Hand-over after the visit to the regional grid company. They are renewing small 35 kV substations where the voltage sags with the evening load. They want an oil-immersed power transformer whose voltage can be corrected while it carries load. Volume: 120 a year.

- Rating: 6300 kVA, three-phase, 50 Hz, 35 to 10.5 kV, YNd11, cooled by natural flow. Ratio within 0.5%.
- Three steps of 2.5% each way, each done within 10 s, some 20 a day.
- Impedance 7 to 8%, to share load with units already there. Losses at most 8 kW idle and 46 kW at full load.
- Test voltages, impulse and one minute: 200 and 85 kV on the 35 kV side, 75 and 35 kV on the other. On the 35 kV side, 320 mm of air to anything, and 25 mm/kV of creepage at 40.5 kV. It must survive a short circuit for 2 s.
- Outdoors, -25 to +40 °C.
- It travels filled, without radiators: at most 4.5 m long, 1.8 m wide, 4.0 m high and 15 t, with jolts of 0.5 g sideways.
- It must fit plinth rails at 1475 mm centres, four-hole NEMA terminals, and eight stock radiators: 460 mm wide, ports 1350 mm apart, DN80 square flanges with four 18 mm holes on a 160 mm circle.
- The station supplies 3 x 400 V and 110 V DC. It wants alarm and trip contacts for gas, oil surge, overpressure and hot oil.
- A radiator must come off, and the switching gear be inspected, without draining the main oil. Arc soot must never reach the windings.
- Works cost: 85,000 euros.

We have our own plate shop, machine shop, winding hall, core line, insulation shop, paint line, drying ovens and test bay. Suppliers cover castings, forgings, mouldings, pressings, ceramics, springs, plating, heat treatment and electrical fittings.

## Design

**What the ratings turn into**

The line currents are 6300/(√3 × 35) = 104 A and 346 A; a delta coil carries 346/√3 = 200 A. One step is 2.5% of 20.2 kV, or 505 V. With 7.6% impedance a short circuit draws 104/0.076 = 1.4 kA on the 35 kV side.

A relief valve opening at 55 kPa, plus 1.9 m of oil, puts 0.72 bar on the bottom of the tank.

**Four layout choices, tried at the brief's limits**

| Choice | Option | Result |
|---|---|---|
| Tap changer | Beside the coils | Vessel and leads need 520 mm; 1390 mm over the radiator valves' bolts becomes 1910 mm, over 1.8 m |
| | In a full-depth tank extension | Fits, but 0.67 × 0.88 × 0.74 m = 0.44 m³ of extra oil does nothing |
| | **In a shallow bay at the top of one end** | Chosen; it saves that oil's cost and 0.4 t |
| Conservator | Above the bushings | 2894 + 320 + 700 + 205 for its vent = 4119 mm, over 4.0 m |
| | On the cover, past the last bushing | 320 mm of air leaves 133 mm of cover |
| | **On arms beyond the other end** | Chosen; about 440 mm from live metal |
| Switching | Separate selector and breaking switch | A second set of contacts and a drive for it |
| | **One switch that selects and breaks** | Chosen for cost; 104 A at 505 V is modest |
| Conductor | Aluminium | For equal loss, 1.6 times the section; thicker coils of the same height give about 10% impedance |
| | **Copper** | Chosen |

**Coils that give 7 to 8%**

The three-limb core fills a 350 mm circle with six strip widths. At 97% steel that is 0.085 m², and 333 LV turns put it at 10,500/(4.44 × 50 × 333 × 0.085) = 1.67 T.

The HV winding has 592 turns. A separate tap winding adds six sections of 16, so the middle tap has 640. The ratio 640/333 is 0.13% off.

From the limb outward lie LV, HV and tap windings, with oil ducts between. The tap winding is at the star point, where its 96 turns put only 5.2 kV between phases. Whether the 23 mm between them also withstands the impulse has to be worked out.

The 26 mm from LV to HV sets the impedance: ωμ₀ × 640² × π × 0.503 × (0.026 + 0.088/3)/0.96 = 14.7 Ω, which is 7.6% of 194 Ω.

Copper sections of 72, 37.5 and 39 mm² lose 16.1 + 19.8 + 1.8 = 37.7 kW at 75 °C. With a tenth for stray loss that is 41.5 kW.

**Breaking 104 A without cooking the resistors**

Each phase has seven fixed contacts, 30 degrees apart, round a central column. Three rollers run on them; the outer two bridge the taps through 2.4 Ω resistors.

The motor and its 28:56 gears turn the drive wheel once in 8 s. If they also moved the column directly, a resistor would carry the load for about 0.7 s: 2.4 × 104² × 0.7 = 18 kJ, against a 10 kJ rating. So the motor winds a spring through half a turn, and past dead centre the spring throws the crank. At 3.6 N/mm, from 137 to 354 N over 60 mm, it stores 15 J. A Geneva wheel turns the throw into one 30-degree step and locks the column between steps.

The switch stands in its own glass-epoxy vessel, with its own oil and conservator. The vessel hangs on eight screws of its own, so the switch can be drawn while the main oil stays sealed. A bursting disc opens at 3 bar.

**Flat walls at 0.72 bar**

The walls are 8 mm plate, stiffened by 20 × 90 mm ribs. The most heavily loaded rib holds a strip 607 mm wide and 1849 mm high. As a beam with free ends it sees 333 MPa, so ribs, floor, side walls and the deep end wall are S355. At 20 mm that yields at 345 MPa, so the help from the welded ends must be worked out before release, or the ribs deepened. Each rib stands between two rim bolts, and its toe covers the floor's 20 mm lip.

The cover sits on 76 M12 bolts: 55 kPa × 2.98 × 0.90 m = 148 kN, or 1.9 kN each. Steel stops limit the gasket to 6 mm from 8 mm.

**Room for the oil to swell**

About 3.2 m³ × 0.00075 × 125 K = 0.30 m³. The 700 mm drum holds 0.55 m³; the 0.25 m³ to spare would serve another 2.6 m³ of oil in the radiators. Its pipe rises 1.5% through the gas relay, so that gas finds its way there. All sixteen radiator ports have valves with tapped lugs, which stay tight when a radiator comes off.

**Making 120 a year**

Plate is cut and welded without tooling. Hot-pressing and extrusion dies are kept for pieces needed by the thousand.

| Pieces | Material | Process | What it asks of the shape |
|---|---|---|---|
| Floor, side walls, deep end wall, ribs, hooks | S355 | Plasma or laser, welded | Flat pieces |
| Cover, bay, drums, flanges | S235 | Cut, rolled, turned | Threads in welded-on seats tapped after welding |
| Core | Grain-oriented steel, 0.27 mm | Sheared, stacked | Six strip widths, mitred ends |
| Windings | Copper, paper | Wound, one phase on one mandrel | No winding slides over another |
| End rings, sole pads, cleats | Laminated pressboard | Routed, sawn | Corners a cutter can reach |
| Switch vessel | Glass-epoxy | Wound, drilled in a jig | Flats for the sealing nuts |
| 21 fixed contacts | CuCr1Zr | Hot-pressed, turned, silvered | 3° draft; 2520 a year pay for the die |
| 7 terminal flags | Brass | Investment-cast, machined | 1 mm of stock on contact faces |
| 16 bushing claws | Aluminium | Sawn from an extrusion | One constant section |
| Geneva wheel, gears, crank | 42CrMo4, C45 | Laser-cut, turned, milled, hobbed | Bores turned, reamed or ground |
| Gaskets | Nitrile | Cut | Ring gaskets lie in grooves, with metal-to-metal flanges |

Bought parts include valves, relays, relief valve, bursting disc, thermometer, gear motor, resistors, switches, bearings, elbows, bellows and fasteners.

**Order of assembly**

1. Weld and paint the tank; fit valves and blanks.
2. Stack the lower yoke and limbs, clamp them, lower the coils, close the upper yoke and press the coils.
3. Fit bushings and the bench-built tap changer to the cover.
4. Hang the core from the cover. The hangers' nuts adjust 8 mm each way, to suit the tank's depth. Connect the leads, then dry.
5. Lower everything together and bolt the rim.
6. Add turret head, conservators, relays and pipes; fill, bleed and test.

**Check against the brief**

- Ratio: met, 0.13% off at every tap, against 0.5%. Steps: met, 16 of 640 turns each.
- Step time: met, 8 s of the 10 s. Contact life at 20 steps a day: to be tested.
- Impedance: 7.6% calculated, to be tested.
- Losses: 41.5 kW at load, about 43 kW on the lowest tap; idle about 4.4 t × 1.35 W/kg = 6 kW. Both to be tested.
- Test voltages, short-circuit forces, temperature rise and tap changes at -25 °C: to be tested. Heat of a 2 s short circuit: met, 37 A/mm² warms the copper by some 20 K from 105 °C, and 250 °C is allowed.
- Air: met, 427 mm between HV flags, for 320 mm. Creepage: about 1300 mm against 1013 mm, to be measured.
- Size: met, 3.96 × 1.58 × 3.53 m over valves, gauges and vent, within 4.5 × 1.8 × 4.0 m.
- Mass: 12 t specified; adding up the pieces gives nearer 13.5 t. Both are under 15 t; the first unit will be weighed.
- Sideways jolts: the conservator arms see about 70 MPa in bending; the load on the core's locators and hangers has yet to be worked out, and the whole unit is to be tested.
- Rails at 1475 mm, DN80 radiator ports 1350 mm apart and 520 mm from the next, four-hole NEMA terminals, 400 V and 110 V DC supplies and four pairs of signal contacts: met.
- Service without draining the main oil: met, by the ports' valves and the vessel's own screws. Soot kept from the windings: the switch has its own oil, but the seals of its vessel are to be leak-tested.
- Cost: not costed; parts and hours must still be priced against the 85,000 euros. The single switch, the shallow bay and untooled plate serve it.

Weak spots still open:

- At full pressure the floor is estimated at 290 MPa, a thin margin in S355; a finer sum must confirm it, or the floor be thickened.
- The tank bears only 50 kPa of vacuum, so filling is slower; how long the coils need to lose their air is to be found by trial.
- The cover may be lifted only under a 1500 × 840 mm frame with plumb legs, after the large conservator is off. The whole unit needs a 2185 × 1130 mm frame, or a crane hook at least 4.5 m above its lifting hooks. The buyer has yet to say what the site has.
- The tap motor has no brake and sits in sooty oil; nine small vents behind the rollers must be kept clean. The life test has to show the motor's run-on and set the cleaning interval.

design.py (build123d, millimetres) builds the pieces and their assembly, and ends with product, the parts list, where each made piece names the folder of its shop programs. Part 1 of 7:

FILE: design.py
"""Oil-immersed power transformer, 6300 kVA, 35 +-3 x 2.5% / 10.5 kV, YNd11, with on-load tap changer; radiators off, ports blanked."""
import math

from build123d import *


# ---------------------------------------------------------------- sizes: tank
TANK_L, TANK_W, WALL = 2310, 900, 8
BAY_L, BAY_Z = 670, 900  # the overhang that houses the tap changer, and its underside
FLOOR_T, BAY_FLOOR_T, FLOOR_LIP = 15, 12, 20
SKID_GAUGE, SKID_L, SKID_H, SKID_FLANGE, SKID_WALL, SKID_GAP = 1475, 1570, 160, 63, 8, 114
SKID_TIE_L = 80
RIM_Z, RIM_T, RIM_W, RIM_OUT = 2024, 20, 100, 90
RIM_GASKET_W, RIM_GASKET_SHEET, RIM_GASKET_T, RIM_STOP_W, RIM_STOP_OUT = 30, 8, 6, 10, 77  # the stops limit the squeeze to a quarter
RIM_BOLT_OUT, RIM_SPANS_X, RIM_SPANS_Y = 60, 28, 10
COVER_T = 20
X1, Y1 = TANK_L / 2, TANK_W / 2
X0 = -X1 - BAY_L
TOP_L, TOP_X = TANK_L + BAY_L, -BAY_L / 2
FLOOR_Z, BAY_FLOOR_Z = SKID_H + FLOOR_T, BAY_Z + BAY_FLOOR_T
COVER_Z = RIM_Z + RIM_T + RIM_GASKET_T
DECK_Z = COVER_Z + COVER_T
PITCH_X, PITCH_Y = (TOP_L + 2 * RIM_BOLT_OUT) / RIM_SPANS_X, (TANK_W + 2 * RIM_BOLT_OUT) / RIM_SPANS_Y
SIDE_BOLTS = [(k - RIM_SPANS_X / 2) * PITCH_X for k in range(RIM_SPANS_X + 1)]
END_BOLTS = [(k - RIM_SPANS_Y / 2) * PITCH_Y for k in range(1, RIM_SPANS_Y)]
RIM_BOLTS = [(TOP_X + x, s * (Y1 + RIM_BOLT_OUT)) for s in (-1, 1) for x in SIDE_BOLTS] + [(TOP_X + s * SIDE_BOLTS[-1], y) for s in (-1, 1) for y in END_BOLTS]
RIB_T, RIB_TAPER = 20, 140  # each rib's toe is welded across the whole of the floor's lip
BAY_RIB_X, *RIB_X = [TOP_X + SIDE_BOLTS[k] + PITCH_X / 2 for k in (3, 11, 16, 21)]  # each rib stands between two rim bolts
END_RIB_Y = -PITCH_Y / 2
KNEE_Y, KNEE_L, KNEE_H, KNEE_T = 205, 390, 565, 10
CORNER_L, CORNER_W, CORNER_TOE, CORNER_WAIST = 240, 85, 10, (70, 44, 150)  # the brackets inside the bay's corners
HOOK_X, HOOK_H, HOOK_OUT, HOOK_T, HOOK_PAD_T, HOOK_PAD_DROP = (-1150, 1035), 288, 215, 20, 8, 10
EARTH_X, EARTH_Z, EARTH_T, EARTH_HOLES = 1055, 237, 15, 50
COVER_LUG_X, COVER_LUG_Y = (TOP_X - 750, TOP_X + 750), 420  # lifted only under a frame 1500 x 840, by four plumb legs: slings to one hook would bear on the porcelains
SLIP = 0.05  # a pipe in its hole, before welding
EDGE_BREAK = 0.5  # at 45 degrees on the free edges of plates and flanges, for hands, cables and paint

# ---------------------------------------------------------------- sizes: seals
SQUEEZED = 0.8  # what is left of a gasket's thickness
RING_W, RING_T, GROOVE_W = 8, 5, 12  # a ring gasket lies in a groove, and its flanges meet metal to metal
GROOVE_T, THIN_GASKET_T, SEAT_GASKET_T, STEM_SEAL_T = (SQUEEZED * sheet for sheet in (RING_T, 3, 5, 5))
PORT_RING, DRAIN_RING, DRUM_RING, MANHOLE_RING, POT_RING, TURRET_RING = 100, 72, 694, 224, 270, 428  # mean diameters
PLUG_D, PLUG_PITCH, PLUG_L, PLUG_RING = 20, 1.5, 14, (24, 1.5)  # DIN 910, on a sealing ring DIN 7603

# ---------------------------------------------------------------- sizes: ports, pipes and valves
PORT_X, PORT_Z = (-780, -260, 260, 780), (550, 1900)  # for panel radiators 460 wide; the far wall has the same ports
DN80, DN50, DN25, DN20, DN10 = (88.9, 4), (57, 3.5), (33.7, 5), (26.9, 2.6), (17.2, 2.3)  # outside, wall
SQUARE, SQUARE_T, SQUARE_CIRCLE, SQUARE_HOLE, SQUARE_BORE = 150, 14, 160, 18, 81  # radiator seat DN80
PORT_L, BLANK_T = 135, 6
FLAP_T, FLAP_AXIS, FLAP_BORE = 54, 12, 80
DRAIN_Y, DRAIN_Z, DRAIN_STUB_L, DRAIN_SQUARE, DRAIN_CIRCLE, DRAIN_BLANK_T = -290, 208, 115, 130, 125, 14  # drilled to EN 1092, DN50: four 18 on 125
DRAIN_VALVE = dict(bore=50, length=140, flange=14, chest=74, neck=79, stem=16, pitch=4, wheel=115, reach=140)
STOP_VALVE = dict(bore=20, length=110, flange=16, chest=34, neck=54, stem=10, pitch=2, wheel=85, reach=100)
ROUND, ROUND_T, ROUND_CIRCLE, ROUND_HOLE, ROUND_BOLT, ROUND_BLANK_T = 105, 11, 75, 14, 12, 12  # drilled to EN 1092, DN20 PN16: four 14 on 75, for M12
UNION, UNION_T, UNION_CIRCLE = 70, 9, 52
DOWN_X, SUCTION_Y, RETURN_ANGLE, RETURN_Z, DOWN_END_Z = -1940, -245, 195, 2171, 1102
PIPE_BEND, RETURN_STUB_L, SUCTION_KNEE_Z = 55, 115, 2405
STAY_Y, STAY_Z, STAY_L, STAY_H, STAY_T, U_BOLT_SPAN, U_BOLT_HOLE = -370, 1570, 280, 60, 10, 33, 7

# ---------------------------------------------------------------- sizes: conservators
DRUM_X, DRUM_Z, DRUM_D, DRUM_L, DRUM_WALL = 1580, 2975, 700, 1490, 4
DRUM_SEAM, BEAD_W, BEAD_H = 185, 8, 0.2  # the lengthwise weld faces the tank, and is dressed nearly flush
DRUM_END_T, DRUM_END_IN, DRUM_FLANGE, DRUM_FLANGE_T, DRUM_CIRCLE, DRUM_BOLTS, DRUM_LID_T = 6, 10, 770, 13, 738, 16, 8
SADDLE_Y, SADDLE_W, SADDLE_T, SADDLE_RIB_X, SADDLE_RIB = 355, 480, 10, 100, (75, 125)
SHELF_Z, SHELF_T, SHELF_L, SHELF_W, SHELF_OUT = 2008, 12, 520, 150, 20
SHELF_BOLTS = [(x, 25) for x in (-200, 0, 200)]
ARM_L, ARM_ROOT, ARM_TIP, ARM_T = 585, 385, 230, 15
MANHOLE, MANHOLE_Z, MANHOLE_L, MANHOLE_FLANGE, MANHOLE_T, MANHOLE_CIRCLE, MANHOLE_BOLTS = (219, 4), 3382, 85, 280, 14, 252, 8
VENT_RISE, VENT_RUN = 30, 160
EYE_Y, BLEED_Y, BLEED_L, FILL_Y, BREATHER_Y = 375, -545, 110, -675, 500
FILL_STUB_L, FILL_PIPE_L, BREATHER_PIPE_L, BREATHER_PIPE_Z = 100, 790, 720, 2560
FILL_IN, FILL_WINDOW = 100, 16  # the stub reaches up to a stay inside the drum, and has windows at the drum's floor
OUTLET_Z, OUTLET_L, GAS_RUN_L, GAS_RISER_L, ELBOW_80, ELBOW_20, GAS_RELAY_L, GAS_FLANGE_T = 2520, 140, 160, 80, 76, 38, 185, 16
GAS_TURN = 90 - math.degrees(math.atan(0.015))  # the relay pipe rises 1.5%
BELLOWS_D, BELLOWS_FOLDS, BELLOWS_PITCH = 112, 8, 12  # takes up what tank, cover and conservator are out, and draws back to let the relay in
POT_X, POT_Z, POT_D, POT_L, POT_WALL = -1612, 2780, 270, 320, 3  # the tap changer's conservator
POT_FLANGE, POT_FLANGE_T, POT_CIRCLE, POT_BOLTS, POT_LID_T, POT_PLUG_UP = 320, 11, 298, 12, 6, 110
LONG_GAUGE, SHORT_GAUGE = 381, 127  # between the bolts of the level gauges
POT_LEG_Y, POT_LEG_W, POT_LEG_T, POT_LEG_BEND, POT_LEG_BOLTS = 105, 30, 6, 6, (-5, 40)
SURGE_RISE, SURGE_RELAY_L = 80, 180
SHUT_OFF_AXIS, SHUT_OFF_GLAND = ROUND_T + VENT_RISE / 2, 56  # the valve between the surge relay and its conservator; the lever is on the far side
SURGE_X = POT_X + VENT_RISE + SURGE_RELAY_L + 2 * (ELBOW_20 + ROUND_T + THIN_GASKET_T)
AIR_X, AIR_Y, AIR_Z, AIR_TOP, AIR_OUT, AIR_BEND, AIR_FLANGE_T, AIR_HOLE = -1700, -135, 2245, 2860, 125, 35, 25, 17.25
GRIP_L, GRIP_H, GRIP_D, GRIP_BEND = 150, 45, 12, 20

# ---------------------------------------------------------------- sizes: bushings and cover fittings
HV_X, HV_Y = [(k - 1.5) * 503 for k in range(4)], -310  # neutral, then the three phases
LV_X, LV_Y = [-530 + k * 420 for k in (0, 2, 3, 1)], 290  # the three phases, then the core's earth, which has no flag
SEAT_T, FOOT_T, CLAMP_T, CLAW_T, CLAW_W, HV_GASKET_D, STEM, BORE = 18, 25, 10, 12, 30, 140, 20, 30
HV = dict(hole=110, circle=200, claws=4, foot=180, neck=150, core=136, tail=224, spring=10, top=554, first=109, sheds=(250, 215) * 4 + (250,), rises=(52, 43))
LV = dict(hole=90, circle=140, claws=6, foot=120, neck=92, core=84, tail=130, spring=0, top=236, first=80, sheds=(140, 165) * 2, rises=(39, 39))  # tank hole 24/630
BUSHING_Z = DECK_Z + SEAT_T + SEAT_GASKET_T
STEM_OVER, STEM_UNDER, CAP_H, TAIL_WASHER_T, PALM_W, PALM_T, STEM_PIN_UP = 158, 60, 52, 6, 50, 5, 5
STEM_PAPER_D, STEM_PAPER_IN = 28, 5  # the HV stem's paper leaves 1 of oil in the porcelain
STEM_DISCS, STEM_DISC = 5, (40, 20.4, 1.5)  # DIN 2093 B, 13.25 high when free and 2.1 kN as fitted: they follow the HV stem as it warms
CAP_VENT_Z, CAP_VENT_OUT, CAP_RING_Z, CAP_RING_D, CAP_GROOVE_W = 21, 19.5, 38, 2.5, 3  # vent screw and O-ring
FLAG_GRIP, FLAG_GAP, FLAG_EAR, FLAG_SLIT, FLAG_STOCK = 40, 14, 22, 2, 1
FLAG_W, FLAG_T, FLAG_HOLE, FLAG_PITCH = 76, 10, 14.3, 44.45  # NEMA pad, four holes
FLAG_BOLTS = [(-23, 10), (-23, 30)]
RELIEF_X, RELIEF_BORE, RELIEF_D, RELIEF_CIRCLE = -1040, 80, 180, 155
POCKET_AT, POCKET_OVER, POCKET_L, EARTH_BOSS_OUT, EARTH_BOSS_ANGLE, EARTH_BOSS_H = (-1020, 340), 25, 120, 150, 55, 20
STRAP_W, STRAP_T, EARTH_LINK_BEND, BOND_X, BOND_OUT = 36, 3, 4, TOP_X - PITCH_X / 2, 40  # the earth straps; the cover's bond lies between two of the far rim's bolts

# ---------------------------------------------------------------- sizes: terminal box and relay cables
BOX_AT, BOX, BOX_H, BOX_WALL, BOX_LID_T, BOX_SCREWS, BOX_FEET, BOX_FOOT_T = (-856, 320), 160, 60, 5, 10, 142, 184, 6
BRACKET_L, BRACKET_W, BRACKET_H, BRACKET_T = 230, 100, 25, 5
GLAND_D, GLAND_L, GLAND_UP, CABLE_D, CORES = 16, 21, 25, 8, ("brown", "black", "grey", "blue")
TERMINALS, TERMINAL_PITCH, TERMINAL_L, TERMINAL_H, TERMINAL_Y = 16, 8, 40, 40, 10
FAR_GLAND_X, *GLAND_X = [(k - 1.5) * len(CORES) * TERMINAL_PITCH for k in range(4)]
CABLE_UP, CABLE_BEND, MAST_W, MAST_T, TIE_PITCH, TIE_IN, RAIL_DRAIN = BRACKET_H + GLAND_UP, 50, 60, 10, 145, 20, 30
GAS_RAIL = dict(at=(-765, 140), heading=0, length=1890, height=230)  # the cable runs that far on its edge, then up its mast
SURGE_RAIL = dict(at=(-920, 160), heading=163, length=400, height=560)
GAS_GLAND, SURGE_GLAND, RELIEF_GLAND = (-50, 120, GAS_RELAY_L / 2 + 25), (-37, 135, SURGE_RELAY_L / 2 - 15), (RELIEF_D / 2 - 10, 0, 73)
METER_AT, METER_D, METER_T, METER_ENTRY, CAPILLARY_D, BULB_UP = (-1190, 1600), 150, 80, (22, 50), 5, 30  # the thermometer's dial, at eye height on the far wall
WALL_RAIL_X, WALL_RAIL_Z, WALL_RAIL_L, WALL_RAIL_OUT, CAPILLARY_OUT = TOP_X + SIDE_BOLTS[8] + PITCH_X / 2, 1480, 528, 110, 93

# ---------------------------------------------------------------- sizes: core and coils
HV_VOLTS, HV_AMPS, LV_VOLTS, LV_COIL_AMPS, HERTZ = 35000, 104, 10500, 200, 50
LV_TURNS, HV_TURNS, STEP_TURNS, LV_WIRE, HV_WIRE = 333, 592, 16, (15, 2.4), (12.5, 3)  # the LV wire is wound two in hand
TAP_WIRE = (6.5, 3)  # two in hand
CORE_Y, LIMB_PITCH, WINDOW_H, CORE_D, LAMINATION = 25, 700, 1090, 350, 0.27
PACKETS = [(340, 82), (320, 141), (290, 195), (250, 243), (200, 285), (140, 320)]  # strip width, stack across it
YOKE_H, CORE_T = PACKETS[0][0], PACKETS[-1][1]
LIMB_X = (-LIMB_PITCH, 0, LIMB_PITCH)
SOLE_L, SOLE_W, SOLE_T, SOLE_PAD_T, LOCATOR_Y, LOCATOR_HOLE, LOCATOR_MOUTH = 680, 120, 20, 8, 305, 32, 50
PAD_STEPS = [(stack + 1, SOLE_PAD_T + (YOKE_H - width) / 2) for width, stack in PACKETS]  # a seat for each packet: across, and height
LOW_YOKE_Z = FLOOR_Z + SOLE_T + SOLE_PAD_T + YOKE_H / 2
YOKE_SPAN = WINDOW_H + YOKE_H
TOP_YOKE_Z = LOW_YOKE_Z + YOKE_SPAN
FRAME_L, FRAME_H, FRAME_W, FRAME_T, LINER_T, TOP_FRAME_Z = 2120, 330, 100, 12, 4, 1680
FRAME_Y, LOW_FRAME_Z = CORE_T / 2 + LINER_T, FLOOR_Z + SOLE_T
FRAME_HOLE_OUT, TIE_X, PRESS_X = 62, (-1025, -350, 350, 1025), [x + s * 140 for x in LIMB_X for s in (-1, 1)]
YOKE_BOLT_X = (-905, 905)  # through spacers as long as the pressed stack is thick, so that they don't bow the frames
YOKE_BAND_X, YOKE_BAND_W, YOKE_BAND_T, BANDAGE_T, BANDAGE_IN = (-265, 265), 60, 4, 1.5, 10  # each band is wound to 20 kN a side, which puts 0.17 MPa on the yoke
FRAME_BAR_L, FRAME_BAR_W, FRAME_BAR_T = 2100, 56, 30  # for a short circuit's thrust of 110 kN on each limb
HANGER_X, HANGER_D, HANGER_L, HANGER_THREAD, HANGER_COLLAR = (-980, 400), 24, 110, 92, (50, 10)  # next to the cover's lugs; their nuts set the cover's height by 8 each way
HANGER_Z, HANGER_BLOCK, HANGER_HOLE, NOTCH_H, NOTCH_R = 1970, (90, 70, 30), 28, 105, 15  # the blocks' undersides; each is welded across a notch of the upper frame
NOTCH_X = [s * x for x in HANGER_X for s in (-1, 1)] + list(YOKE_BAND_X)
BLOCK_L, BLOCK_W, BLOCK_T = 90, 66, 28
END_RING_H, END_DUCTS, END_DUCT_H, END_DUCT_W, TUBE_IN, COIL_H, SHOE_T = 70, 6, 40, 90, 20, 920, 10
SETTLE = 10  # cylinders and strips end that far under the upper end ring, which presses on the windings alone
COIL_Z = LOW_FRAME_Z + FRAME_H + BLOCK_T + END_RING_H
COIL_TOP = COIL_Z + COIL_H
STRIPS, STRIP_W, STRIP_T = 12, 12, 10
DUCT = STRIP_T + 0.1
CORE_TUBE, CORE_STRIP_T = (CORE_D / 2 + 3, CORE_D / 2 + 7), 8  # inner and outer radius; it passes the limb's bandage by 1.5
LV_HALF, LV_STRIP_T = 20, 8  # three layers with their insulation lie at each side of a cooling duct
LV_COIL = (CORE_TUBE[1] + CORE_STRIP_T + 0.1, CORE_TUBE[1] + CORE_STRIP_T + 2 * LV_HALF + LV_STRIP_T + 0.3)
MAIN_TUBE = (LV_COIL[1] + DUCT, LV_COIL[1] + DUCT + 6)
HV_COIL = (MAIN_TUBE[1] + DUCT, MAIN_TUBE[1] + DUCT + 40)  # 54 discs of 11 turns, with radial spacers 4 thick on each strip
TAP_TUBE = (HV_COIL[1] + DUCT, HV_COIL[1] + DUCT + 6)
TAP_COIL = (TAP_TUBE[1] + DUCT, TAP_TUBE[1] + DUCT + 8)  # two ducts and a barrier from the HV winding, like the LV winding
END_RING_D, TAP_COIL_IN = 684, 100
ANGLE_T, ANGLE_LEG, ANGLE_SPACER_W, HV_COIL_IN = 3, 50, 30, 8  # the angle rings make the way through the oil from HV to LV 79 long
GROOVES = [(inner - play, outer + play) for (inner, outer), play in ((TAP_TUBE, 2), (MAIN_TUBE, 2), (CORE_TUBE, 1))]  # the core cylinder centres the end ring
LEAD_D, LEAD_BEND, LEAD_X, LEAD_Y, LEAD_Z, NEUTRAL_Z = 10, 25, LIMB_X[2] - HV_X[3], -55, 1700, (1625, 1040)
LEAD_OVER = 14  # the rods slide in their palms as the cover is set, and are brazed afterwards
BUS_Y, BUS_W, BUS_T, BUS_Z, LOOP_BEND = 365, 30, 5, (1790, 1835, 1880), 18
RISER_X, RISER_Y, RISER_Z, START_R, RISER_R, RISER_W, RISER_BEND, RISER_WINDOW = 25, 405, 1655, 193, 233, 20, 12.5, (80, 82, 10)
LV_END_R, LV_LAP = 260, 18  # the end ring goes on over the LV winding's ends
END_IN, END_L, END_LAP, FLAT_T, FLAT_W = 5, 45, 30, 0.4 * LEAD_D, 1.96 * LEAD_D  # the windings' ends reach out to where they are brazed
HV_END_X, HV_END_Y = HV_X[2] + LEAD_X, HV_Y + LEAD_Y + (FLAT_T + HV_WIRE[1]) / 2 - CORE_Y  # 100 clear of the paper, for the torch
DELTA = [(LIMB_X[k] - RISER_X, LIMB_X[(k + 1) % 3] + RISER_X) for k in range(3)]  # d11: each bar joins a coil's start to the next coil's finish, a-y, b-z, c-x
BUS_SPAN = [(min(*DELTA[k], LV_X[k]) - BUS_W, max(*DELTA[k], LV_X[k]) + BUS_W) for k in range(3)]
BUS_CLEAT_X, BUS_CLEAT_FOOT, BUS_CLEAT_BOLTS, BOARD_T = 200, 39, (1760, 1912), 25
CLEAT_X, CLEAT_Y, CLEAT_T, CLEAT_W, CLEAT_ARM, CLEAT_CAP_T, CLEAT_END = TIE_X[:3], -385, 40, 55, 60, 25, 45  # the tap leads run at CLEAT_Y
BAND_Z, BAND_H, ROW_PITCH, TAP_LEAD_D, CLEAT_SLOT = (1485, 1265, 1045), 220, 22, 11.6, 12
LEG_X, BAND_X = -200, -280  # from a limb: the first tap lead leaves its coil, and all have joined their band
LANE_Y, LANE_R, LANE_PITCH, LANE_TIES, LUG_DROP = -330, 260, 25, (-275, -50, 230), 95  # the leads' ways round the tap changer
BAY_POST_X, RAIL_END, RAIL_H, RAIL_T, BATTEN_W = -1270, 670, 30, 20, 12
TRAY_X, TRAY_Y, TRAY_T, FORK_L, FORK_W, FORK_R = (-30, 365), (-300, 290), 12, 30, 10, 6
CLEAT_FACE = CLEAT_Y - TAP_LEAD_D / 2 + 0.3  # the cap squeezes the leads' paper
CLEAT_BACK = CLEAT_FACE + CLEAT_W
LEG_Y, BATTEN_FACE = CLEAT_BACK - CLEAT_SLOT / 2, CLEAT_Y + CLEAT_SLOT / 2

# ---------------------------------------------------------------- sizes: tap changer
TAP_X, TAP_HOLE = -1465, 400
TURRET_D, TURRET_WALL, TURRET_H, TURRET_FLANGE, TURRET_CIRCLE, TURRET_BOLTS = 430, 5, 270, 490, 464, 16
TURRET_SEAT_T, TURRET_BASE_T, TURRET_RIM_T, HEAD_T = 23, 18, 18, 18
TURRET_Z = DECK_Z + TURRET_SEAT_T + TURRET_BASE_T
HEAD_Z = TURRET_Z + TURRET_H + TURRET_RIM_T
HEAD_TOP = HEAD_Z + HEAD_T
TURRET_VENT_R = TAP_HOLE / 2 - 4  # bleeds the tank's air from under the turret, on the far side
SUCTION_X, WINDOW_AT = -1647, (0, -70)
BURST_AT, BURST_D, BURST_T, BURST_CIRCLE = (104, -104), 146, 12, 126  # the bursting disc on the head
SOCKETS_AT, SOCKET_D, BOSS_D, BOSS_L, BOSS_IN = ((202, 2225), (214, 2330)), 32, 45, 25, 8  # angle and height on the turret: the control socket, and the motor's
# inside the turret and the tank
VESSEL_D, VESSEL_BORE, VESSEL_Z, VESSEL_BASE_T, COLLAR_D, COLLAR_T, COLLAR_CIRCLE, COLLAR_CLEAR = 320, 300, 1180, 30, 370, 15, 346, 15
COLLAR_HOLES = [(COLLAR_CIRCLE / 2 * math.cos(a), COLLAR_CIRCLE / 2 * math.sin(a)) for a in (math.radians(22.5 + 30 * k) for k in range(12))]
PLATE_SCREWS, COLLAR_SCREWS, COLLAR_REBATE = COLLAR_HOLES[::3], COLLAR_HOLES[1::3] + COLLAR_HOLES[2::3], 336  # the vessel has screws of its own, and stays sealed when the switch is drawn
TAPS, TAP_STEP, PHASE_Z, TRACK_R = 7, 30, (1350, 1550, 1750), 140
TAP_ANGLES = [(k - TAPS // 2) * TAP_STEP for k in range(TAPS)]
ROLLER_D, ROLLER_T, ROLLER_Y, PLUNGER_D, PLUNGER_L, POST_BACK, CONTACT_SPRING_L = 20, 8, (-23, 0, 23), 18, 55, 42, 25
CARRIER_T, CARRIER_W, CARRIER_X, POST_D, POST_L, POST_LOW, POST_TRAVEL, ROLLER_PIN_D, ROLLER_PIN_L = 30, 80, (-85, 105), 8, 28, 7, 3, 6, 16
MAIN_BARREL, SIDE_BARREL = dict(bore=8.3, outside=12, length=18), dict(bore=3.8, outside=6.5, length=14)  # on the posts, for braids of 35 and 6 mm2
PLUNGER_OUT = [POST_TRAVEL / 2 * bool(y) for y in ROLLER_Y]  # the outer rollers stand between the contacts, on their stops
ROLLER_X = [math.sqrt((TRACK_R - ROLLER_D / 2) ** 2 - y * y) + out for y, out in zip(ROLLER_Y, PLUNGER_OUT)]
STAR_D, STAR_TOP, DRIVE_TUBE_D, DRIVE_TUBE_WALL, SOCKET_L, STAR_CUP, STAR_FLOOR, LOUVRE_Z, LOUVRE_H, LOUVRE_T = 30, 1910, 50, 11, 60, 45, 6, 18, 18, 0.7
FLOOD_HOLE = 10  # at both ends of the drive tube's hollow, so that it fills with oil
PLUNGER_VENT = 6  # down through each contact spring's room, so that the oil behind the plunger can come and go
RESISTOR_X, RESISTOR_Y, RESISTOR_SPAN, RESISTOR_OVAL, RESISTOR_LUG, RESISTOR_UP, LUG_T = 38, 25, 115, (45, 18), 12, 14, 2  # 75 g of nichrome, which a step's 1.4 kJ warms by 40 K
CONTACT_W, CONTACT_H, CONTACT_PARTING, CONTACT_BACK, CONTACT_NECK, CONTACT_SHOULDER, CONTACT_HOLE, CONTACT_END, RING_LUG_T = 32, 36, 146, 147.5, 16, 149.7, 10.5, 186, 1
TRACK_H, LEAD_IN = 12, 3.5  # above and below its track a contact falls away at 16 degrees, and cams the rollers back as the column goes in or out
# In a step the main roller breaks at 6.6 degrees, the leading one makes at 13.4, the trailing one breaks at 16.6 and the main one makes at 23.4: each arc has 12 ms or more to go out.
WALL_SEAT, WALL_SEAT_OVER, WALL_NUT = VESSEL_D / 2 - 1, 30, (24, 2)  # the flats on the vessel, and the flange of the sealing nut that draws a contact against the wall
FORGE_DRAFT, CONTACT_BED = 3, 21.5
STAR_FLAT, LINK_T, LINK_W, LINK_BOLT_UP, LINK_H, LINK_BAR = 13.5, 1.5, 20, 30, 40, (14, 64)
LOW_PLATE_Z, LOW_PLATE_T, SPACER_L, TOP_PLATE_T = TURRET_Z + COLLAR_T, 12, 38, 10
BEARING_Z, SHOULDER_D, STAR_FLOAT = LOW_PLATE_Z + 2, 42, 4  # the column hangs in its bearing, which lies on a shoulder; its foot floats in the star terminal
GENEVA_Z, GENEVA_T, GENEVA_SPAN, PIN_D, LOCK_R, STOP_R = LOW_PLATE_Z + LOW_PLATE_T + 11, 10, 105, 10, 18, 55
GENEVA_CRANK = GENEVA_SPAN * math.sin(math.radians(TAP_STEP / 2))
GENEVA_R = math.hypot(GENEVA_SPAN * math.cos(math.radians(TAP_STEP / 2)), PIN_D / 2)
DOG_Z, LEVER_T, DRIVER_R, DRIVER_T, GENEVA_HUB = GENEVA_Z + GENEVA_T + 2, 12, 74, 8, 15
BUSH_L, BUSH_COLLAR_T, BRAKE_WASHER_D, BRAKE_WASHER_T, BRAKE_FLATS, BRAKE_SLEEVE, BRAKE_SPRING_L = 24, 2, 28, 4, 14, (13.5, 10.2), 40
JOURNAL_END = 1 - BUSH_L - BRAKE_WASHER_T  # the Geneva driver's, with the flats that key the brake washer
DRIVE_Z = LOW_PLATE_Z + LOW_PLATE_T + SPACER_L + TOP_PLATE_T  # the heights below stand on this face
GEAR_UP, CRANK_UP, SPRING_UP, MOTOR_UP, MOTOR_PLATE_T, DIAL_UP = 12, 36, 58.5, 35, 6, 4
MODULE, WHEEL_TEETH, PINION_TEETH, GEAR_T, BACKLASH, PINION_ANGLE, PINION_HUB = 2.5, 56, 28, 15, 0.15, 120, 7.5
GEAR_SPAN = MODULE * (WHEEL_TEETH + PINION_TEETH) / 2
PINION_AT = (GENEVA_SPAN + GEAR_SPAN * math.cos(math.radians(PINION_ANGLE)), GEAR_SPAN * math.sin(math.radians(PINION_ANGLE)))
MOTOR_SQUARE, MOTOR_OFFSET, MOTOR_CIRCLE, PILLARS = 90, 18, 104, [(-15, 85), (-15, 150), (112, 100)]
KEY_AT = (PINION_AT[0], PINION_AT[1] + MOTOR_OFFSET)  # under a plug in the head: with the shut-off valve closed, a hexagon key turns the motor by hand, 15 turns a tap
CRANK_R, CRANK_W, CATCH_R, LOST_MOTION = 30, 20, 44, 80  # the second catch ends the crank's throw, and the dog's back then stops the Geneva driver within its locking arc
BUFFER_D, BUFFER_H = 28, 14
CATCH_ANGLE = LOST_MOTION + math.degrees(math.asin((CRANK_W + BUFFER_D) / 2 / CATCH_R))
POST_X, SLEEVE_CIRCLE, GENEVA_PLAY = -150, 58, 0.3
JOURNAL_D, JOURNAL_FLOAT, PIN_FILLET, PIN_SINK, PIN_LEAD, PIN_HEAD, PIVOT_SEAT_L = 12, 0.5, 0.6, 0.7, 1, (18, 4), 20
SPRING_TUBE, SPRING_TUBE_X, SPRING_SEAT_X, SPRING_SEAT_D, SPRING_SEAT_L, TUBE_SLOT_W = (28, 2), (-14, 186), (30, 178), 42, 14, 6.4  # x runs from the tube's pivot toward the crank
PULL_ROD_D, PULL_ROD_END, PULL_ROD_THREAD, ROD_HEAD_L, ROD_HEAD_W, ROD_HEAD_T = 10, 209, 18, 31, 24, 20
CROSS_PIN_X, CRANK_PIN_X = SPRING_SEAT_X[0] - SPRING_SEAT_L / 2, GENEVA_SPAN - CRANK_R - POST_X
DRIVE_SPRING_L = SPRING_SEAT_X[1] - SPRING_SEAT_X[0]
PISTON_L = SPRING_TUBE_X[1] - SPRING_SEAT_X[1] + SPRING_SEAT_L
DRIVE_SPRING = dict(wire=4, outer=40, active_coils=15, free_length=186)  # 140 to 355 N, 15 J a throw
BRAKE_SPRING = dict(wire=4.5, outer=23, active_coils=5, free_length=50)  # 1320 N, for a drag of 2.75 N m that spares the buffers and holds the driver at rest
CONTACT_SPRING = dict(wire=2, outer=16, active_coils=5, free_length=32)
DIAL_R, DIAL_T, CAM_LIFT, CAM_GAP, CAM_RAMP, LIMIT_CAM, STEP_CAM_R, STEP_CAM_T, SWITCH_BLOCK_H = 65, 2, 3, 0.7, 5, 60, 63.5, 6, 25
LIMIT_ANGLE = TAP_ANGLES[-1] + LIMIT_CAM - CAM_RAMP  # the dial's cam reaches a limit switch only at the last tap
SPIGOT_D, SPIGOT_FLAT, SPIGOT_L, SPIGOT_THREAD = 14, 5.5, 11, 14  # on the column's top
SENDER_D, SENDER_HUB, SENDER_H, SENDER_ARM_UP, SENDER_FOOT, SENDER_LEADS = 54, 22, 14, 11, (82, -115), 200  # the position switch; its foot's radius and angle, and its leads' angle
SIPHON_AT, SIPHON, SIPHON_TUBE, SIPHON_UP, SIPHON_TIP, SIPHON_GAP, SIPHON_BEND = (-118, 50), (20, 2), (25, 2.4), 20, 25, 15, 40
FUNNEL_H, FUNNEL_MOUTH, FUNNEL_LIP, FUNNEL_WALL = 60, 40, 42, 3
TIE_BRIDGES, MOTOR_TIE, TIE_HOLE = [(-168, -25, 105), (-165, 45, 70), (-115, 110, 35), (-120, -75, 60), (-94, 0, 90), (-55, -150, 0), (85, -128, 25)], (-58, 118, 0), 7  # x, y and heading in the drive plate

# ---------------------------------------------------------------- sizes: standard parts
HEXAGON = {6: (10, 4, 5.2), 8: (13, 5.3, 6.8), 10: (16, 6.4, 8.4), 12: (18, 7.5, 10.8), 16: (24, 10, 14.8), 20: (30, 12.5, 18), 24: (36, 15, 21.5)}  # across flats, head, nut
NUT_H = {d: sizes[2] for d, sizes in HEXAGON.items()}
COARSE = {3: 0.5, 4: 0.7, 5: 0.8, 6: 1, 8: 1.25, 10: 1.5, 12: 1.75, 16: 2, 20: 2.5, 24: 3}  # pitches
CAP_HEAD = {3: (5.5, 2.5), 5: (8.5, 4), 6: (10, 5), 8: (13, 6)}  # head, key
BEARINGS = {6002: (15, 20.4, 32, 9), 6005: (25, 32, 47, 12), 6008: (40, 49, 68, 15)}  # bore, inner ring, outside, width
CONICAL = {5: (11, 1.2), 6: (14, 1.5), 8: (18, 2), 10: (22, 1.6), 20: (45, 5)}  # at the current joints and on the vessel's collar, pressed flat: outside, thickness; DIN 6796, but for M10 NF E 25-511, flat at 8 kN
BOLT_FLANGE = (22, 2)  # M10
KEY_W, KEYWAY = 4, 7.8  # DIN 6885, on a shaft of 12
CLIP_T, CLIP_SLOT, CLIP_GROOVE, CLIP_LUG, CLIP_B, CLIP_GAP = 1.75, 1.85, 37.5, 6, 4.4, 5.6  # DIN 471, 40
SWITCH_L, SWITCH_H, SWITCH_T, SWITCH_HOLES, SWITCH_PLUNGER = 27.8, 15.9, 10.3, [(-11.1, 5.15), (11.1, -5.15)], 6.3  # microswitch V3
SWITCH_HINGE, SWITCH_LEVER, SWITCH_TILT, SWITCH_SWING, SWITCH_ROLLER = (-11.5, 8.2, SWITCH_T / 2), 25, 6.9, 6.8, 4.8
POTTING_L, POTTING_W = 3, 10  # where a switch's leads come out; no live metal is bare
CABLE_LUG_W, CABLE_LUG_T, CABLE_LUG_L, BARREL_D, BARREL_L = 22, 4, 52, 14.5, 28  # DIN 46235, 50 mm2, M10
PRESS, BEARING_FIT, PLAY = 0.02, 0.012, 0.06
COLUMN_SEAT_D = BEARINGS[6005][2] - BEARING_FIT / 2  # K7
ON_BASE, HANGING = (Align.CENTER, Align.CENTER, Align.MIN), (Align.CENTER, Align.CENTER, Align.MAX)


# ---------------------------------------------------------------- shared features
def polar(r, angle):
    return r * math.cos(math.radians(angle)), r * math.sin(math.radians(angle))


def bolt_circle(circle, count, d):
    """Holes (x, y, d) astride the x axis."""
    return [(*polar(circle / 2, (k + 0.5) * 360 / count), d) for k in range(count)]


def outline(corners):
    """A face through corners (x, y) or (x, y, radius)."""
    if sum(a[0] * b[1] - a[1] * b[0] for a, b in zip(corners, [*corners[1:], corners[0]])) < 0:
        corners = corners[::-1]
    with BuildSketch() as sketch:
        Polygon(*[c[:2] for c in corners], align=None)
        for radius in sorted({c[2] for c in corners if c[2:] and c[2]}):
            fillet([v for v in sketch.vertices() if any(c[2:] == (radius,) and math.dist(c[:2], (v.X, v.Y)) < 1e-4 for c in corners)], radius)
    return sketch.sketch


def oblong(length, width, radius=0, x=0):
    return [(x + i * length / 2, j * width / 2, radius) for i, j in ((-1, -1), (1, -1), (1, 1), (-1, 1))]


def plate(corners, thickness, holes=(), centred=False):
    """A flat piece on z = 0, or astride it, with holes (x, y, d)."""
    with BuildPart() as part:
        with BuildSketch(Plane.XY.offset(-thickness / 2 * centred)):
            add(outline(corners))
            for d in sorted({hole[2] for hole in holes}):
                with Locations([hole[:2] for hole in holes if hole[2] == d]):
                    Circle(d / 2, mode=Mode.SUBTRACT)
        extrude(amount=thickness)
    return part.part


def disc(outside, bore, thickness, holes=()):
    """A disc, ring or tube on z = 0, with holes (x, y, d)."""
    with BuildPart() as part:
        with BuildSketch():
            Circle(outside / 2)
            if bore:
                Circle(bore / 2, mode=Mode.SUBTRACT)
            for d in sorted({hole[2] for hole in holes}):
                with Locations([hole[:2] for hole in holes if hole[2] == d]):
                    Circle(d / 2, mode=Mode.SUBTRACT)
        extrude(amount=thickness)
    return part.part


def dressed(blank, free=lambda middle: True, plane=Plane.XY):
    """A plate or bar with the edges broken round both its faces that lie as this plane; free tells by its middle whether an edge lies open, or in a seam."""
    with BuildPart() as part:
        add(blank)
        chamfer([edge for face in part.faces().filter_by(plane) for edge in face.outer_wire().edges() if free(edge @ 0.5)], EDGE_BREAK)
    return part.part


def deburred(blank, d, *levels):
    """A plate with its holes of one size countersunk, in the faces at these heights."""
    with BuildPart() as part:
        add(blank)
        mouths = part.edges().filter_by(GeomType.CIRCLE).filter_by(lambda edge: math.isclose(2 * edge.radius, d))
        chamfer([edge for z in levels for edge in mouths.filter_by_position(Axis.Z, z - SLIP, z + SLIP)], EDGE_BREAK)
    return part.part


def pipe(size, length):
    return disc(size[0], size[0] - 2 * size[1], length)


def turned(profile):
    """A profile of (r, z) or (r, z, radius), revolved about z."""
    with BuildPart() as part:
        with BuildSketch(Plane.XZ):
            add(outline(profile))
        revolve(axis=Axis.Z)
    return part.part


def bent(points, size, radius):
    """Tube (outside, wall), or rod (d, 0), bent through points."""
    with BuildPart() as part:
        with BuildLine() as path:
            FilletPolyline(*points, radius=radius)
        with BuildSketch(Plane(points[0], z_dir=Vector(points[1]) - Vector(points[0]))):
            Circle(size[0] / 2)
            if size[1]:
                Circle(size[0] / 2 - size[1], mode=Mode.SUBTRACT)
        sweep(path=path.wire())
    return part.part


def folded(points, thickness, width, radius, plane=Plane.XZ, edge=0):
    """A strip whose middle runs through points of the plane, astride that plane; radius is inside the bends, and edge on its long edges."""
    spots = [plane.from_local_coords(p) for p in points]
    with BuildPart() as part:
        with BuildLine() as path:
            FilletPolyline(*spots, radius=radius + thickness / 2)
        with BuildSketch(Plane(spots[0], x_dir=plane.z_dir, z_dir=spots[1] - spots[0])) as section:
            Rectangle(width, thickness)
            if edge:
                fillet(section.vertices(), edge)
        sweep(path=path.wire())
    return part.part


def drill(start, way, d, depth):
    """The room of a hole, or a round boss."""
    return Solid.make_cylinder(d / 2, depth, Plane(start, z_dir=way))


def blind_hole(start, way, d, depth):
    """The room of a hole with the drill's point."""
    return Plane(start, z_dir=way) * turned([(0, 0), (d / 2, 0), (d / 2, depth), (0, depth + 0.3 * d)])


def tapped_hole(start, way, d, depth, pitch=None):
    """The room of a blind thread, with the core hole that goes two pitches further."""
    pitch = pitch or COARSE[d]
    r, floor = round(d - pitch, 1) / 2, depth + 2 * pitch
    return Plane(start, z_dir=way) * turned([(0, 0), (d / 2, 0), (d / 2, depth), (r, depth), (r, floor), (0, floor + 0.6 * r)])


def cross_drilled(blank, holes):
    """A blank with pin holes (z, d) along y."""
    with BuildPart() as part:
        add(blank)
        for z, d in holes:
            add(drill((0, -50, z), FAR, d, 100), mode=Mode.SUBTRACT)
    return part.part


def grooved(blank, ring, *floors):
    """A flange with grooves for a ring gasket, each from one of these heights upward."""
    with BuildPart() as part:
        add(blank)
        for z in floors:
            with BuildSketch(Plane.XY.offset(z)):
                Circle((ring + GROOVE_W) / 2)
                Circle((ring - GROOVE_W) / 2, mode=Mode.SUBTRACT)
            extrude(amount=GROOVE_T, mode=Mode.SUBTRACT)
    return part.part


def ring_gasket(ring):
    """It lies against the groove's outer flank, where the oil presses it."""
    return disc(ring + GROOVE_W, ring + GROOVE_W - 2 * RING_W, RING_T)


def flat_gasket(outside, bore, gap, holes=()):
    """At its free thickness, astride the gap that it is squeezed into."""
    with BuildPart() as part:
        with Locations((0, 0, (gap - gap / SQUEEZED) / 2)):
            add(disc(outside, bore, gap / SQUEEZED, holes))
    return part.part


def elbow(size, radius, angle):
    """A welding elbow that starts along z and turns toward x."""
    with BuildPart() as part:
        with BuildSketch():
            Circle(size[0] / 2)
            Circle(size[0] / 2 - size[1], mode=Mode.SUBTRACT)
        revolve(axis=Axis((radius, 0, 0), (0, 1, 0)), revolution_arc=angle)
    return part.part


def gear_face(teeth, start):
    """Involute teeth of 20 degrees, the first of them at the angle start."""
    pitch = MODULE * teeth / 2
    base, root, tip = pitch * math.cos(math.radians(20)), pitch - 1.25 * MODULE, pitch + MODULE
    unrolled = lambda r: math.sqrt((r / base) ** 2 - 1) - math.acos(base / r) if r > base else 0
    flank = [(r, math.degrees((math.pi * MODULE / 2 - BACKLASH) / 2 / pitch + unrolled(pitch) - unrolled(r))) for r in (root + (tip - root) * k / 6 for k in range(7))]
    edges, spot = [], lambda r, angle: Vector(*polar(r, angle))
    for at in (start + k * 360 / teeth for k in range(teeth)):
        edges += [Edge.make_spline([spot(r, at - half) for r, half in flank]),
                  Edge.make_three_point_arc(spot(tip, at - flank[-1][1]), spot(tip, at), spot(tip, at + flank[-1][1])),
                  Edge.make_spline([spot(r, at + half) for r, half in flank[::-1]]),
                  Edge.make_three_point_arc(spot(root, at + flank[0][1]), spot(root, at + 180 / teeth), spot(root, at + 360 / teeth - flank[0][1]))]
    return Face(Wire(edges))


# ---------------------------------------------------------------- frames of reference
UP, DOWN, LEFT, RIGHT, NEAR, FAR = (0, 0, 1), (0, 0, -1), (-1, 0, 0), (1, 0, 0), (0, -1, 0), (0, 1, 0)
OVER, FIN = Rot(180, 0, 0), Rot(0, -90, 0)  # turned over; standing out square from a wall


def up(height):
    return Pos(0, 0, height)


def facing(point, way, x_way=None):
    """A frame whose z points that way; on an upright face its y points up."""
    return Location(Plane(point, x_dir=x_way or Vector(UP).cross(Vector(way)), z_dir=way))


def round_bend(radius, angle=90):
    """From an elbow's start to its end."""
    return Pos(radius, 0, 0) * Rot(0, angle, 0) * Pos(-radius, 0, 0)


def on_wall(side, x, z):
    return facing((x, side * Y1, z), (0, side, 0))


def on_turret(angle, z, r):
    return Pos(TAP_X, 0, 0) * facing((*polar(r, angle), z), (*polar(1, angle), 0))


def on_deck(at, heading, **_):
    """For a plate that stands on the cover."""
    return Pos(*at, DECK_Z) * Rot(0, 0, heading) * Rot(90, 0, 0)


# the oil's way from the conservator down to the cover
OUTLET = facing((DRUM_X, 0, OUTLET_Z), DOWN, LEFT)
GAS_DROP = OUTLET * up(2 * SQUARE_T + FLAP_T)
GAS_LINE = GAS_DROP * up(OUTLET_L) * round_bend(ELBOW_80, GAS_TURN) * Rot(0, 0, 180)
GAS_RUN = GAS_LINE * up(2 * SQUARE_T + GAS_RELAY_L)
GAS_RISER = GAS_RUN * up(GAS_RUN_L) * round_bend(ELBOW_80, GAS_TURN)
SURGE_LINE = facing((SURGE_X - ELBOW_20, 0, HEAD_TOP + SURGE_RISE + ELBOW_20), LEFT)
# the tap changer's two service pipes
SUCTION_PORT = facing((SUCTION_X, 0, HEAD_TOP), UP, LEFT)
SUCTION_UNION = SUCTION_PORT * round_bend(ELBOW_20) * Rot(0, 0, 90)
RETURN_PORT = on_turret(RETURN_ANGLE, RETURN_Z, TURRET_D / 2 - BOSS_IN)
RETURN_UNION = RETURN_PORT * up(BOSS_L + RETURN_STUB_L)
RETURN_Y = (DOWN_X - TAP_X) * math.tan(math.radians(RETURN_ANGLE))
UNION_L = 2 * UNION_T + THIN_GASKET_T
SUCTION_TOP = (SUCTION_UNION * up(UNION_L)).position - Vector(DOWN_X, SUCTION_Y, DOWN_END_Z)
RETURN_TOP = (RETURN_UNION * up(UNION_L)).position - Vector(DOWN_X, RETURN_Y, DOWN_END_Z)
SUCTION_PATH = [(0, 0, 0), (0, 0, SUCTION_KNEE_Z - DOWN_END_Z), SUCTION_TOP + Vector(-85, 0, 0), SUCTION_TOP]
RETURN_PATH = [(0, 0, 0), (0, 0, RETURN_TOP.Z), RETURN_TOP]
AIR_PATH = [(0, 0, AIR_TOP - AIR_Z), (0, 0, 0), (0, -AIR_OUT, 0)]
GRIP_PATH = [(-GRIP_L / 2, 0, 0), (-GRIP_L / 2, 0, GRIP_H), (GRIP_L / 2, 0, GRIP_H), (GRIP_L / 2, 0, 0)]
IN_GROOVE = up(-GROOVE_T)
HV_PALM_Z, LV_PALM_Z = [BUSHING_Z - kind["tail"] - TAIL_WASHER_T - kind["spring"] - NUT_H[STEM] - PALM_T for kind in (HV, LV)]
HV_FOOT_Z = COIL_TOP - HV_COIL_IN - END_IN + END_L - END_LAP
LUG_SEAT = WALL_SEAT + WALL_NUT[1] + NUT_H[10]
STAR_PALM_Z = VESSEL_Z - NUT_H[STEM] - PALM_T
EARTH_LINK_Z = BUSHING_Z + LV["top"] + STEM_SEAL_T + CAP_H + NUT_H[STEM]
SIPHON_PATH = [(SUCTION_X - TAP_X, 0, 0), (SUCTION_X - TAP_X, 0, -45), (*SIPHON_AT, -125), (*SIPHON_AT, DRIVE_Z + SIPHON_TIP - HEAD_Z)]
STAR_Z = VESSEL_Z + VESSEL_BASE_T + STEM_SEAL_T + STAR_FLOOR + STAR_FLOAT
DRIVE_TUBE_Z, DRIVE_TUBE_TOP = STAR_TOP - SOCKET_L, LOW_PLATE_Z - 6
ROWS = [(k - TAPS // 2) * ROW_PITCH for k in range(TAPS)]
LEGS = [LEG_X + k * ROW_PITCH for k in range(TAPS)]
TRAY_Z = [z - LUG_DROP - CLEAT_SLOT / 2 - TRAY_T for z in PHASE_Z]
SWITCH_ARM = Pos(*SWITCH_HINGE) * Rot(0, 0, SWITCH_TILT)
SWITCH_NOSE = (SWITCH_ARM * Pos(SWITCH_LEVER, 1.2 + SWITCH_ROLLER / 2)).position + Vector(0, SWITCH_ROLLER / 2)


# ---------------------------------------------------------------- pieces: tank
def make_floor():
    return dressed(plate(oblong(TANK_L + 2 * FLOOR_LIP, TANK_W + 2 * FLOOR_LIP, 5), FLOOR_T))


def make_skid_channel():
    w, h, t = SKID_FLANGE, SKID_H, SKID_WALL
    with BuildPart() as part:
        with BuildSketch(Plane.XZ):
            add(outline([(0, 0), (w, 0), (w, t), (t, t), (t, h - t), (w, h - t), (w, h), (0, h)]))
        extrude(amount=SKID_L / 2, both=True)
    return dressed(part.part, plane=Plane.XZ)


def make_skid_tie():
    """Ties the channels' upper flanges, and closes the gap between their webs."""
    back, top = SKID_WALL / 2 - SKID_TIE_L, SKID_H - SKID_WALL / 2
    return folded([(0, top), (back, top), (back, SKID_WALL)], SKID_WALL, SKID_GAP, 1.5 * SKID_WALL, Plane.YZ)


def make_side_wall():
    corners = [(-X1, FLOOR_Z), (X1, FLOOR_Z), (X1, RIM_Z), (X0, RIM_Z), (X0, BAY_FLOOR_Z), (-X1, BAY_FLOOR_Z)]
    blank = plate([(x, z - FLOOR_Z) for x, z in corners], WALL, [(x, z - FLOOR_Z, DN80[0] + SLIP) for x in PORT_X for z in PORT_Z], centred=True)
    return dressed(blank, lambda middle: any(math.isclose(middle.X, x) for x in (X0, -X1, X1)))  # the tank's upright corners


def cross_wall(height, holes=()):
    """Stands between the side walls; its upright edges are dressed like theirs."""
    return dressed(plate(oblong(TANK_W - 2 * WALL, height), WALL, holes), lambda middle: abs(middle.X) > SLIP)


def make_end_wall():
    return cross_wall(RIM_Z - FLOOR_Z)


def make_drain_wall():
    return cross_wall(BAY_FLOOR_Z - FLOOR_Z, [(DRAIN_Y, DRAIN_Z - (BAY_FLOOR_Z + FLOOR_Z) / 2, DRAIN_VALVE["bore"])])


def make_bay_wall():
    return cross_wall(RIM_Z - BAY_FLOOR_Z)

def make_bay_floor():
    half = [(-BAY_L - FLOOR_LIP, Y1 + FLOOR_LIP, 5), (FLOOR_LIP, Y1 + FLOOR_LIP, 5), (FLOOR_LIP, Y1, 0), (0, Y1, 0)]
    return dressed(plate(half + [(x, -y, r) for x, y, r in half[::-1]], BAY_FLOOR_T), lambda middle: middle.X < -BAY_L or abs(middle.Y) > Y1 + SLIP)


def knee(corners, thickness):
    """Welded along both axes, and dressed between them."""
    return dressed(plate(corners, thickness, centred=True), lambda middle: middle.X > SLIP and middle.Y < -SLIP)


def make_bay_knee():
    return knee([(0, 0), (0, -KNEE_H), (10, -KNEE_H), (KNEE_L, -10), (KNEE_L, 0)], KNEE_T)


def make_bay_bracket():
    """Carries the bay floor's hold on the side wall past the corner, and lets it run out in a soft toe."""
    return plate([(CORNER_TOE, 0), (CORNER_L, 0), (CORNER_L, CORNER_TOE), CORNER_WAIST, (0, CORNER_W), (0, CORNER_TOE)], BAY_FLOOR_T, centred=True)


def rib(height):
    blank = plate([(0, 0), (FLOOR_LIP, 0), (RIM_OUT, RIB_TAPER), (RIM_OUT, height), (0, height)], RIB_T, centred=True)
    return dressed(blank, lambda middle: middle.X > FLOOR_LIP and middle.Y < height - SLIP)


def make_long_rib():
    return rib(RIM_Z - FLOOR_Z)


def make_short_rib():
    return rib(RIM_Z - BAY_FLOOR_Z)


def make_side_rim():
    return dressed(plate(oblong(TOP_L + 2 * RIM_OUT, RIM_W), RIM_T, [(x, RIM_BOLT_OUT - RIM_OUT + RIM_W / 2, 14) for x in SIDE_BOLTS]), plane=Plane.YZ)


def make_end_rim():
    return plate(oblong(TANK_W + 2 * (RIM_OUT - RIM_W), RIM_W), RIM_T, [(y, RIM_BOLT_OUT - RIM_OUT + RIM_W / 2, 14) for y in END_BOLTS])


def make_side_gasket_stop():
    return plate(oblong(TOP_L, RIM_STOP_W), RIM_GASKET_T)


def make_end_gasket_stop():
    return plate(oblong(TANK_W, RIM_STOP_W), RIM_GASKET_T)


def make_side_gasket():
    return plate(oblong(TOP_L, RIM_GASKET_W), RIM_GASKET_SHEET, centred=True)


def make_end_gasket():
    return plate(oblong(TANK_W + 2 * RIM_GASKET_W, RIM_GASKET_W), RIM_GASKET_SHEET, centred=True)


def make_hook_pad():
    return plate(oblong(70, HOOK_H, 8), HOOK_PAD_T)


def make_lifting_hook():
    lip, throat = 170, 228
    blank = plate([(0, 0), (55, 0, 8), (78, lip), (78, throat, 27), (136, throat, 27), (136, lip, 8), (HOOK_OUT, lip, 8), (HOOK_OUT, HOOK_H, 20), (0, HOOK_H)], HOOK_T, centred=True)
    return dressed(blank, lambda middle: middle.X > SLIP)


def make_earth_pad():
    return plate(oblong(100, 40), EARTH_T, [(s * EARTH_HOLES / 2, 0, 12) for s in (-1, 1)])


def make_locator():
    return turned([(0, 0), (15, 0), (15, 28), (7, 45), (0, 45)])


def make_port_pipe():
    return pipe(DN80, WALL + PORT_L)


def make_port_gusset():
    return plate([(0, 0), (0, -150), (8, -150), (PORT_L - 15, -30), (PORT_L - 15, 0)], WALL, centred=True)


def make_square_flange(hole=SQUARE_HOLE, thickness=SQUARE_T):
    return plate(oblong(SQUARE, SQUARE, 12), thickness, [(0, 0, SQUARE_BORE), *bolt_circle(SQUARE_CIRCLE, 4, hole)])


def make_port_gasket():
    return ring_gasket(PORT_RING)


def make_port_blank():
    return plate(oblong(SQUARE, SQUARE, 18), BLANK_T, bolt_circle(SQUARE_CIRCLE, 4, SQUARE_HOLE))


def make_butterfly_body():
    """Lug type: the bolts are screwed through it from the tank's side, so it stays tight on its seat when the blank or a radiator comes off their ends."""
    with BuildPart() as part:  # one piece with its rubber liner, which seals both faces
        with BuildSketch():
            RectangleRounded(SQUARE, SQUARE, 18)
        extrude(amount=2 * FLAP_AXIS)
        with BuildSketch():
            Circle(60)
            with PolarLocations(SQUARE_CIRCLE / 2 - 12, 4, 45):
                SlotCenterToCenter(24, 32)
        extrude(amount=FLAP_T)
        add(drill((-SQUARE / 2, 0, FLAP_AXIS), LEFT, 24, 18))  # gland
        add(drill((55, 0, FLAP_AXIS), LEFT, 12.1, SQUARE), mode=Mode.SUBTRACT)
        Hole(FLAP_BORE / 2)
        with PolarLocations(SQUARE_CIRCLE / 2, 4, 45):
            Hole(8)
    return part.part


def make_butterfly_disc():
    with BuildPart() as part:
        add(turned([(0, FLAP_AXIS - 3), (FLAP_BORE / 2 - 0.15, FLAP_AXIS - 3), (FLAP_BORE / 2 - 0.15, FLAP_AXIS + 3), (0, FLAP_AXIS + 3)]))
        add(drill((54.9, 0, FLAP_AXIS), LEFT, 12, 165))  # spindle
        with BuildSketch(Plane.YZ.offset(-SQUARE / 2 - 18)):
            with Locations((0, FLAP_AXIS - 12)):
                SlotCenterToCenter(24, 22, rotation=90)  # lever
        extrude(amount=-8)
    return part.part


def valve_body(flange_shape, bore, length, flange, chest, neck, stem, **_):
    """A flanged stop valve: the flow runs along z, the spindle along y."""
    middle, plug = (0, 0, length / 2), bore + 4
    with BuildPart() as part:
        Cylinder(bore / 2 + 6, length, align=ON_BASE)
        with Locations((0, 0, 0), (0, 0, length - flange)):
            add(flange_shape)
        with Locations(Location(middle, (-90, 0, 0))):
            r = chest / 2
            add(turned([(0, -r - 3), (r, -r - 3, 4), (r, neck - 14), (r + 5, neck - 14), (r + 5, neck), (stem, neck + 14), (stem, neck + 24), (0, neck + 24)]))  # chest and bonnet
            add(turned([(0, -plug / 2), (plug / 2, -plug / 2), (plug / 2, neck - 2), (stem / 2, neck - 2), (stem / 2, neck + 24), (0, neck + 24)]), mode=Mode.SUBTRACT)
        Cylinder(bore / 2, length, align=ON_BASE, mode=Mode.SUBTRACT)
    return part.part
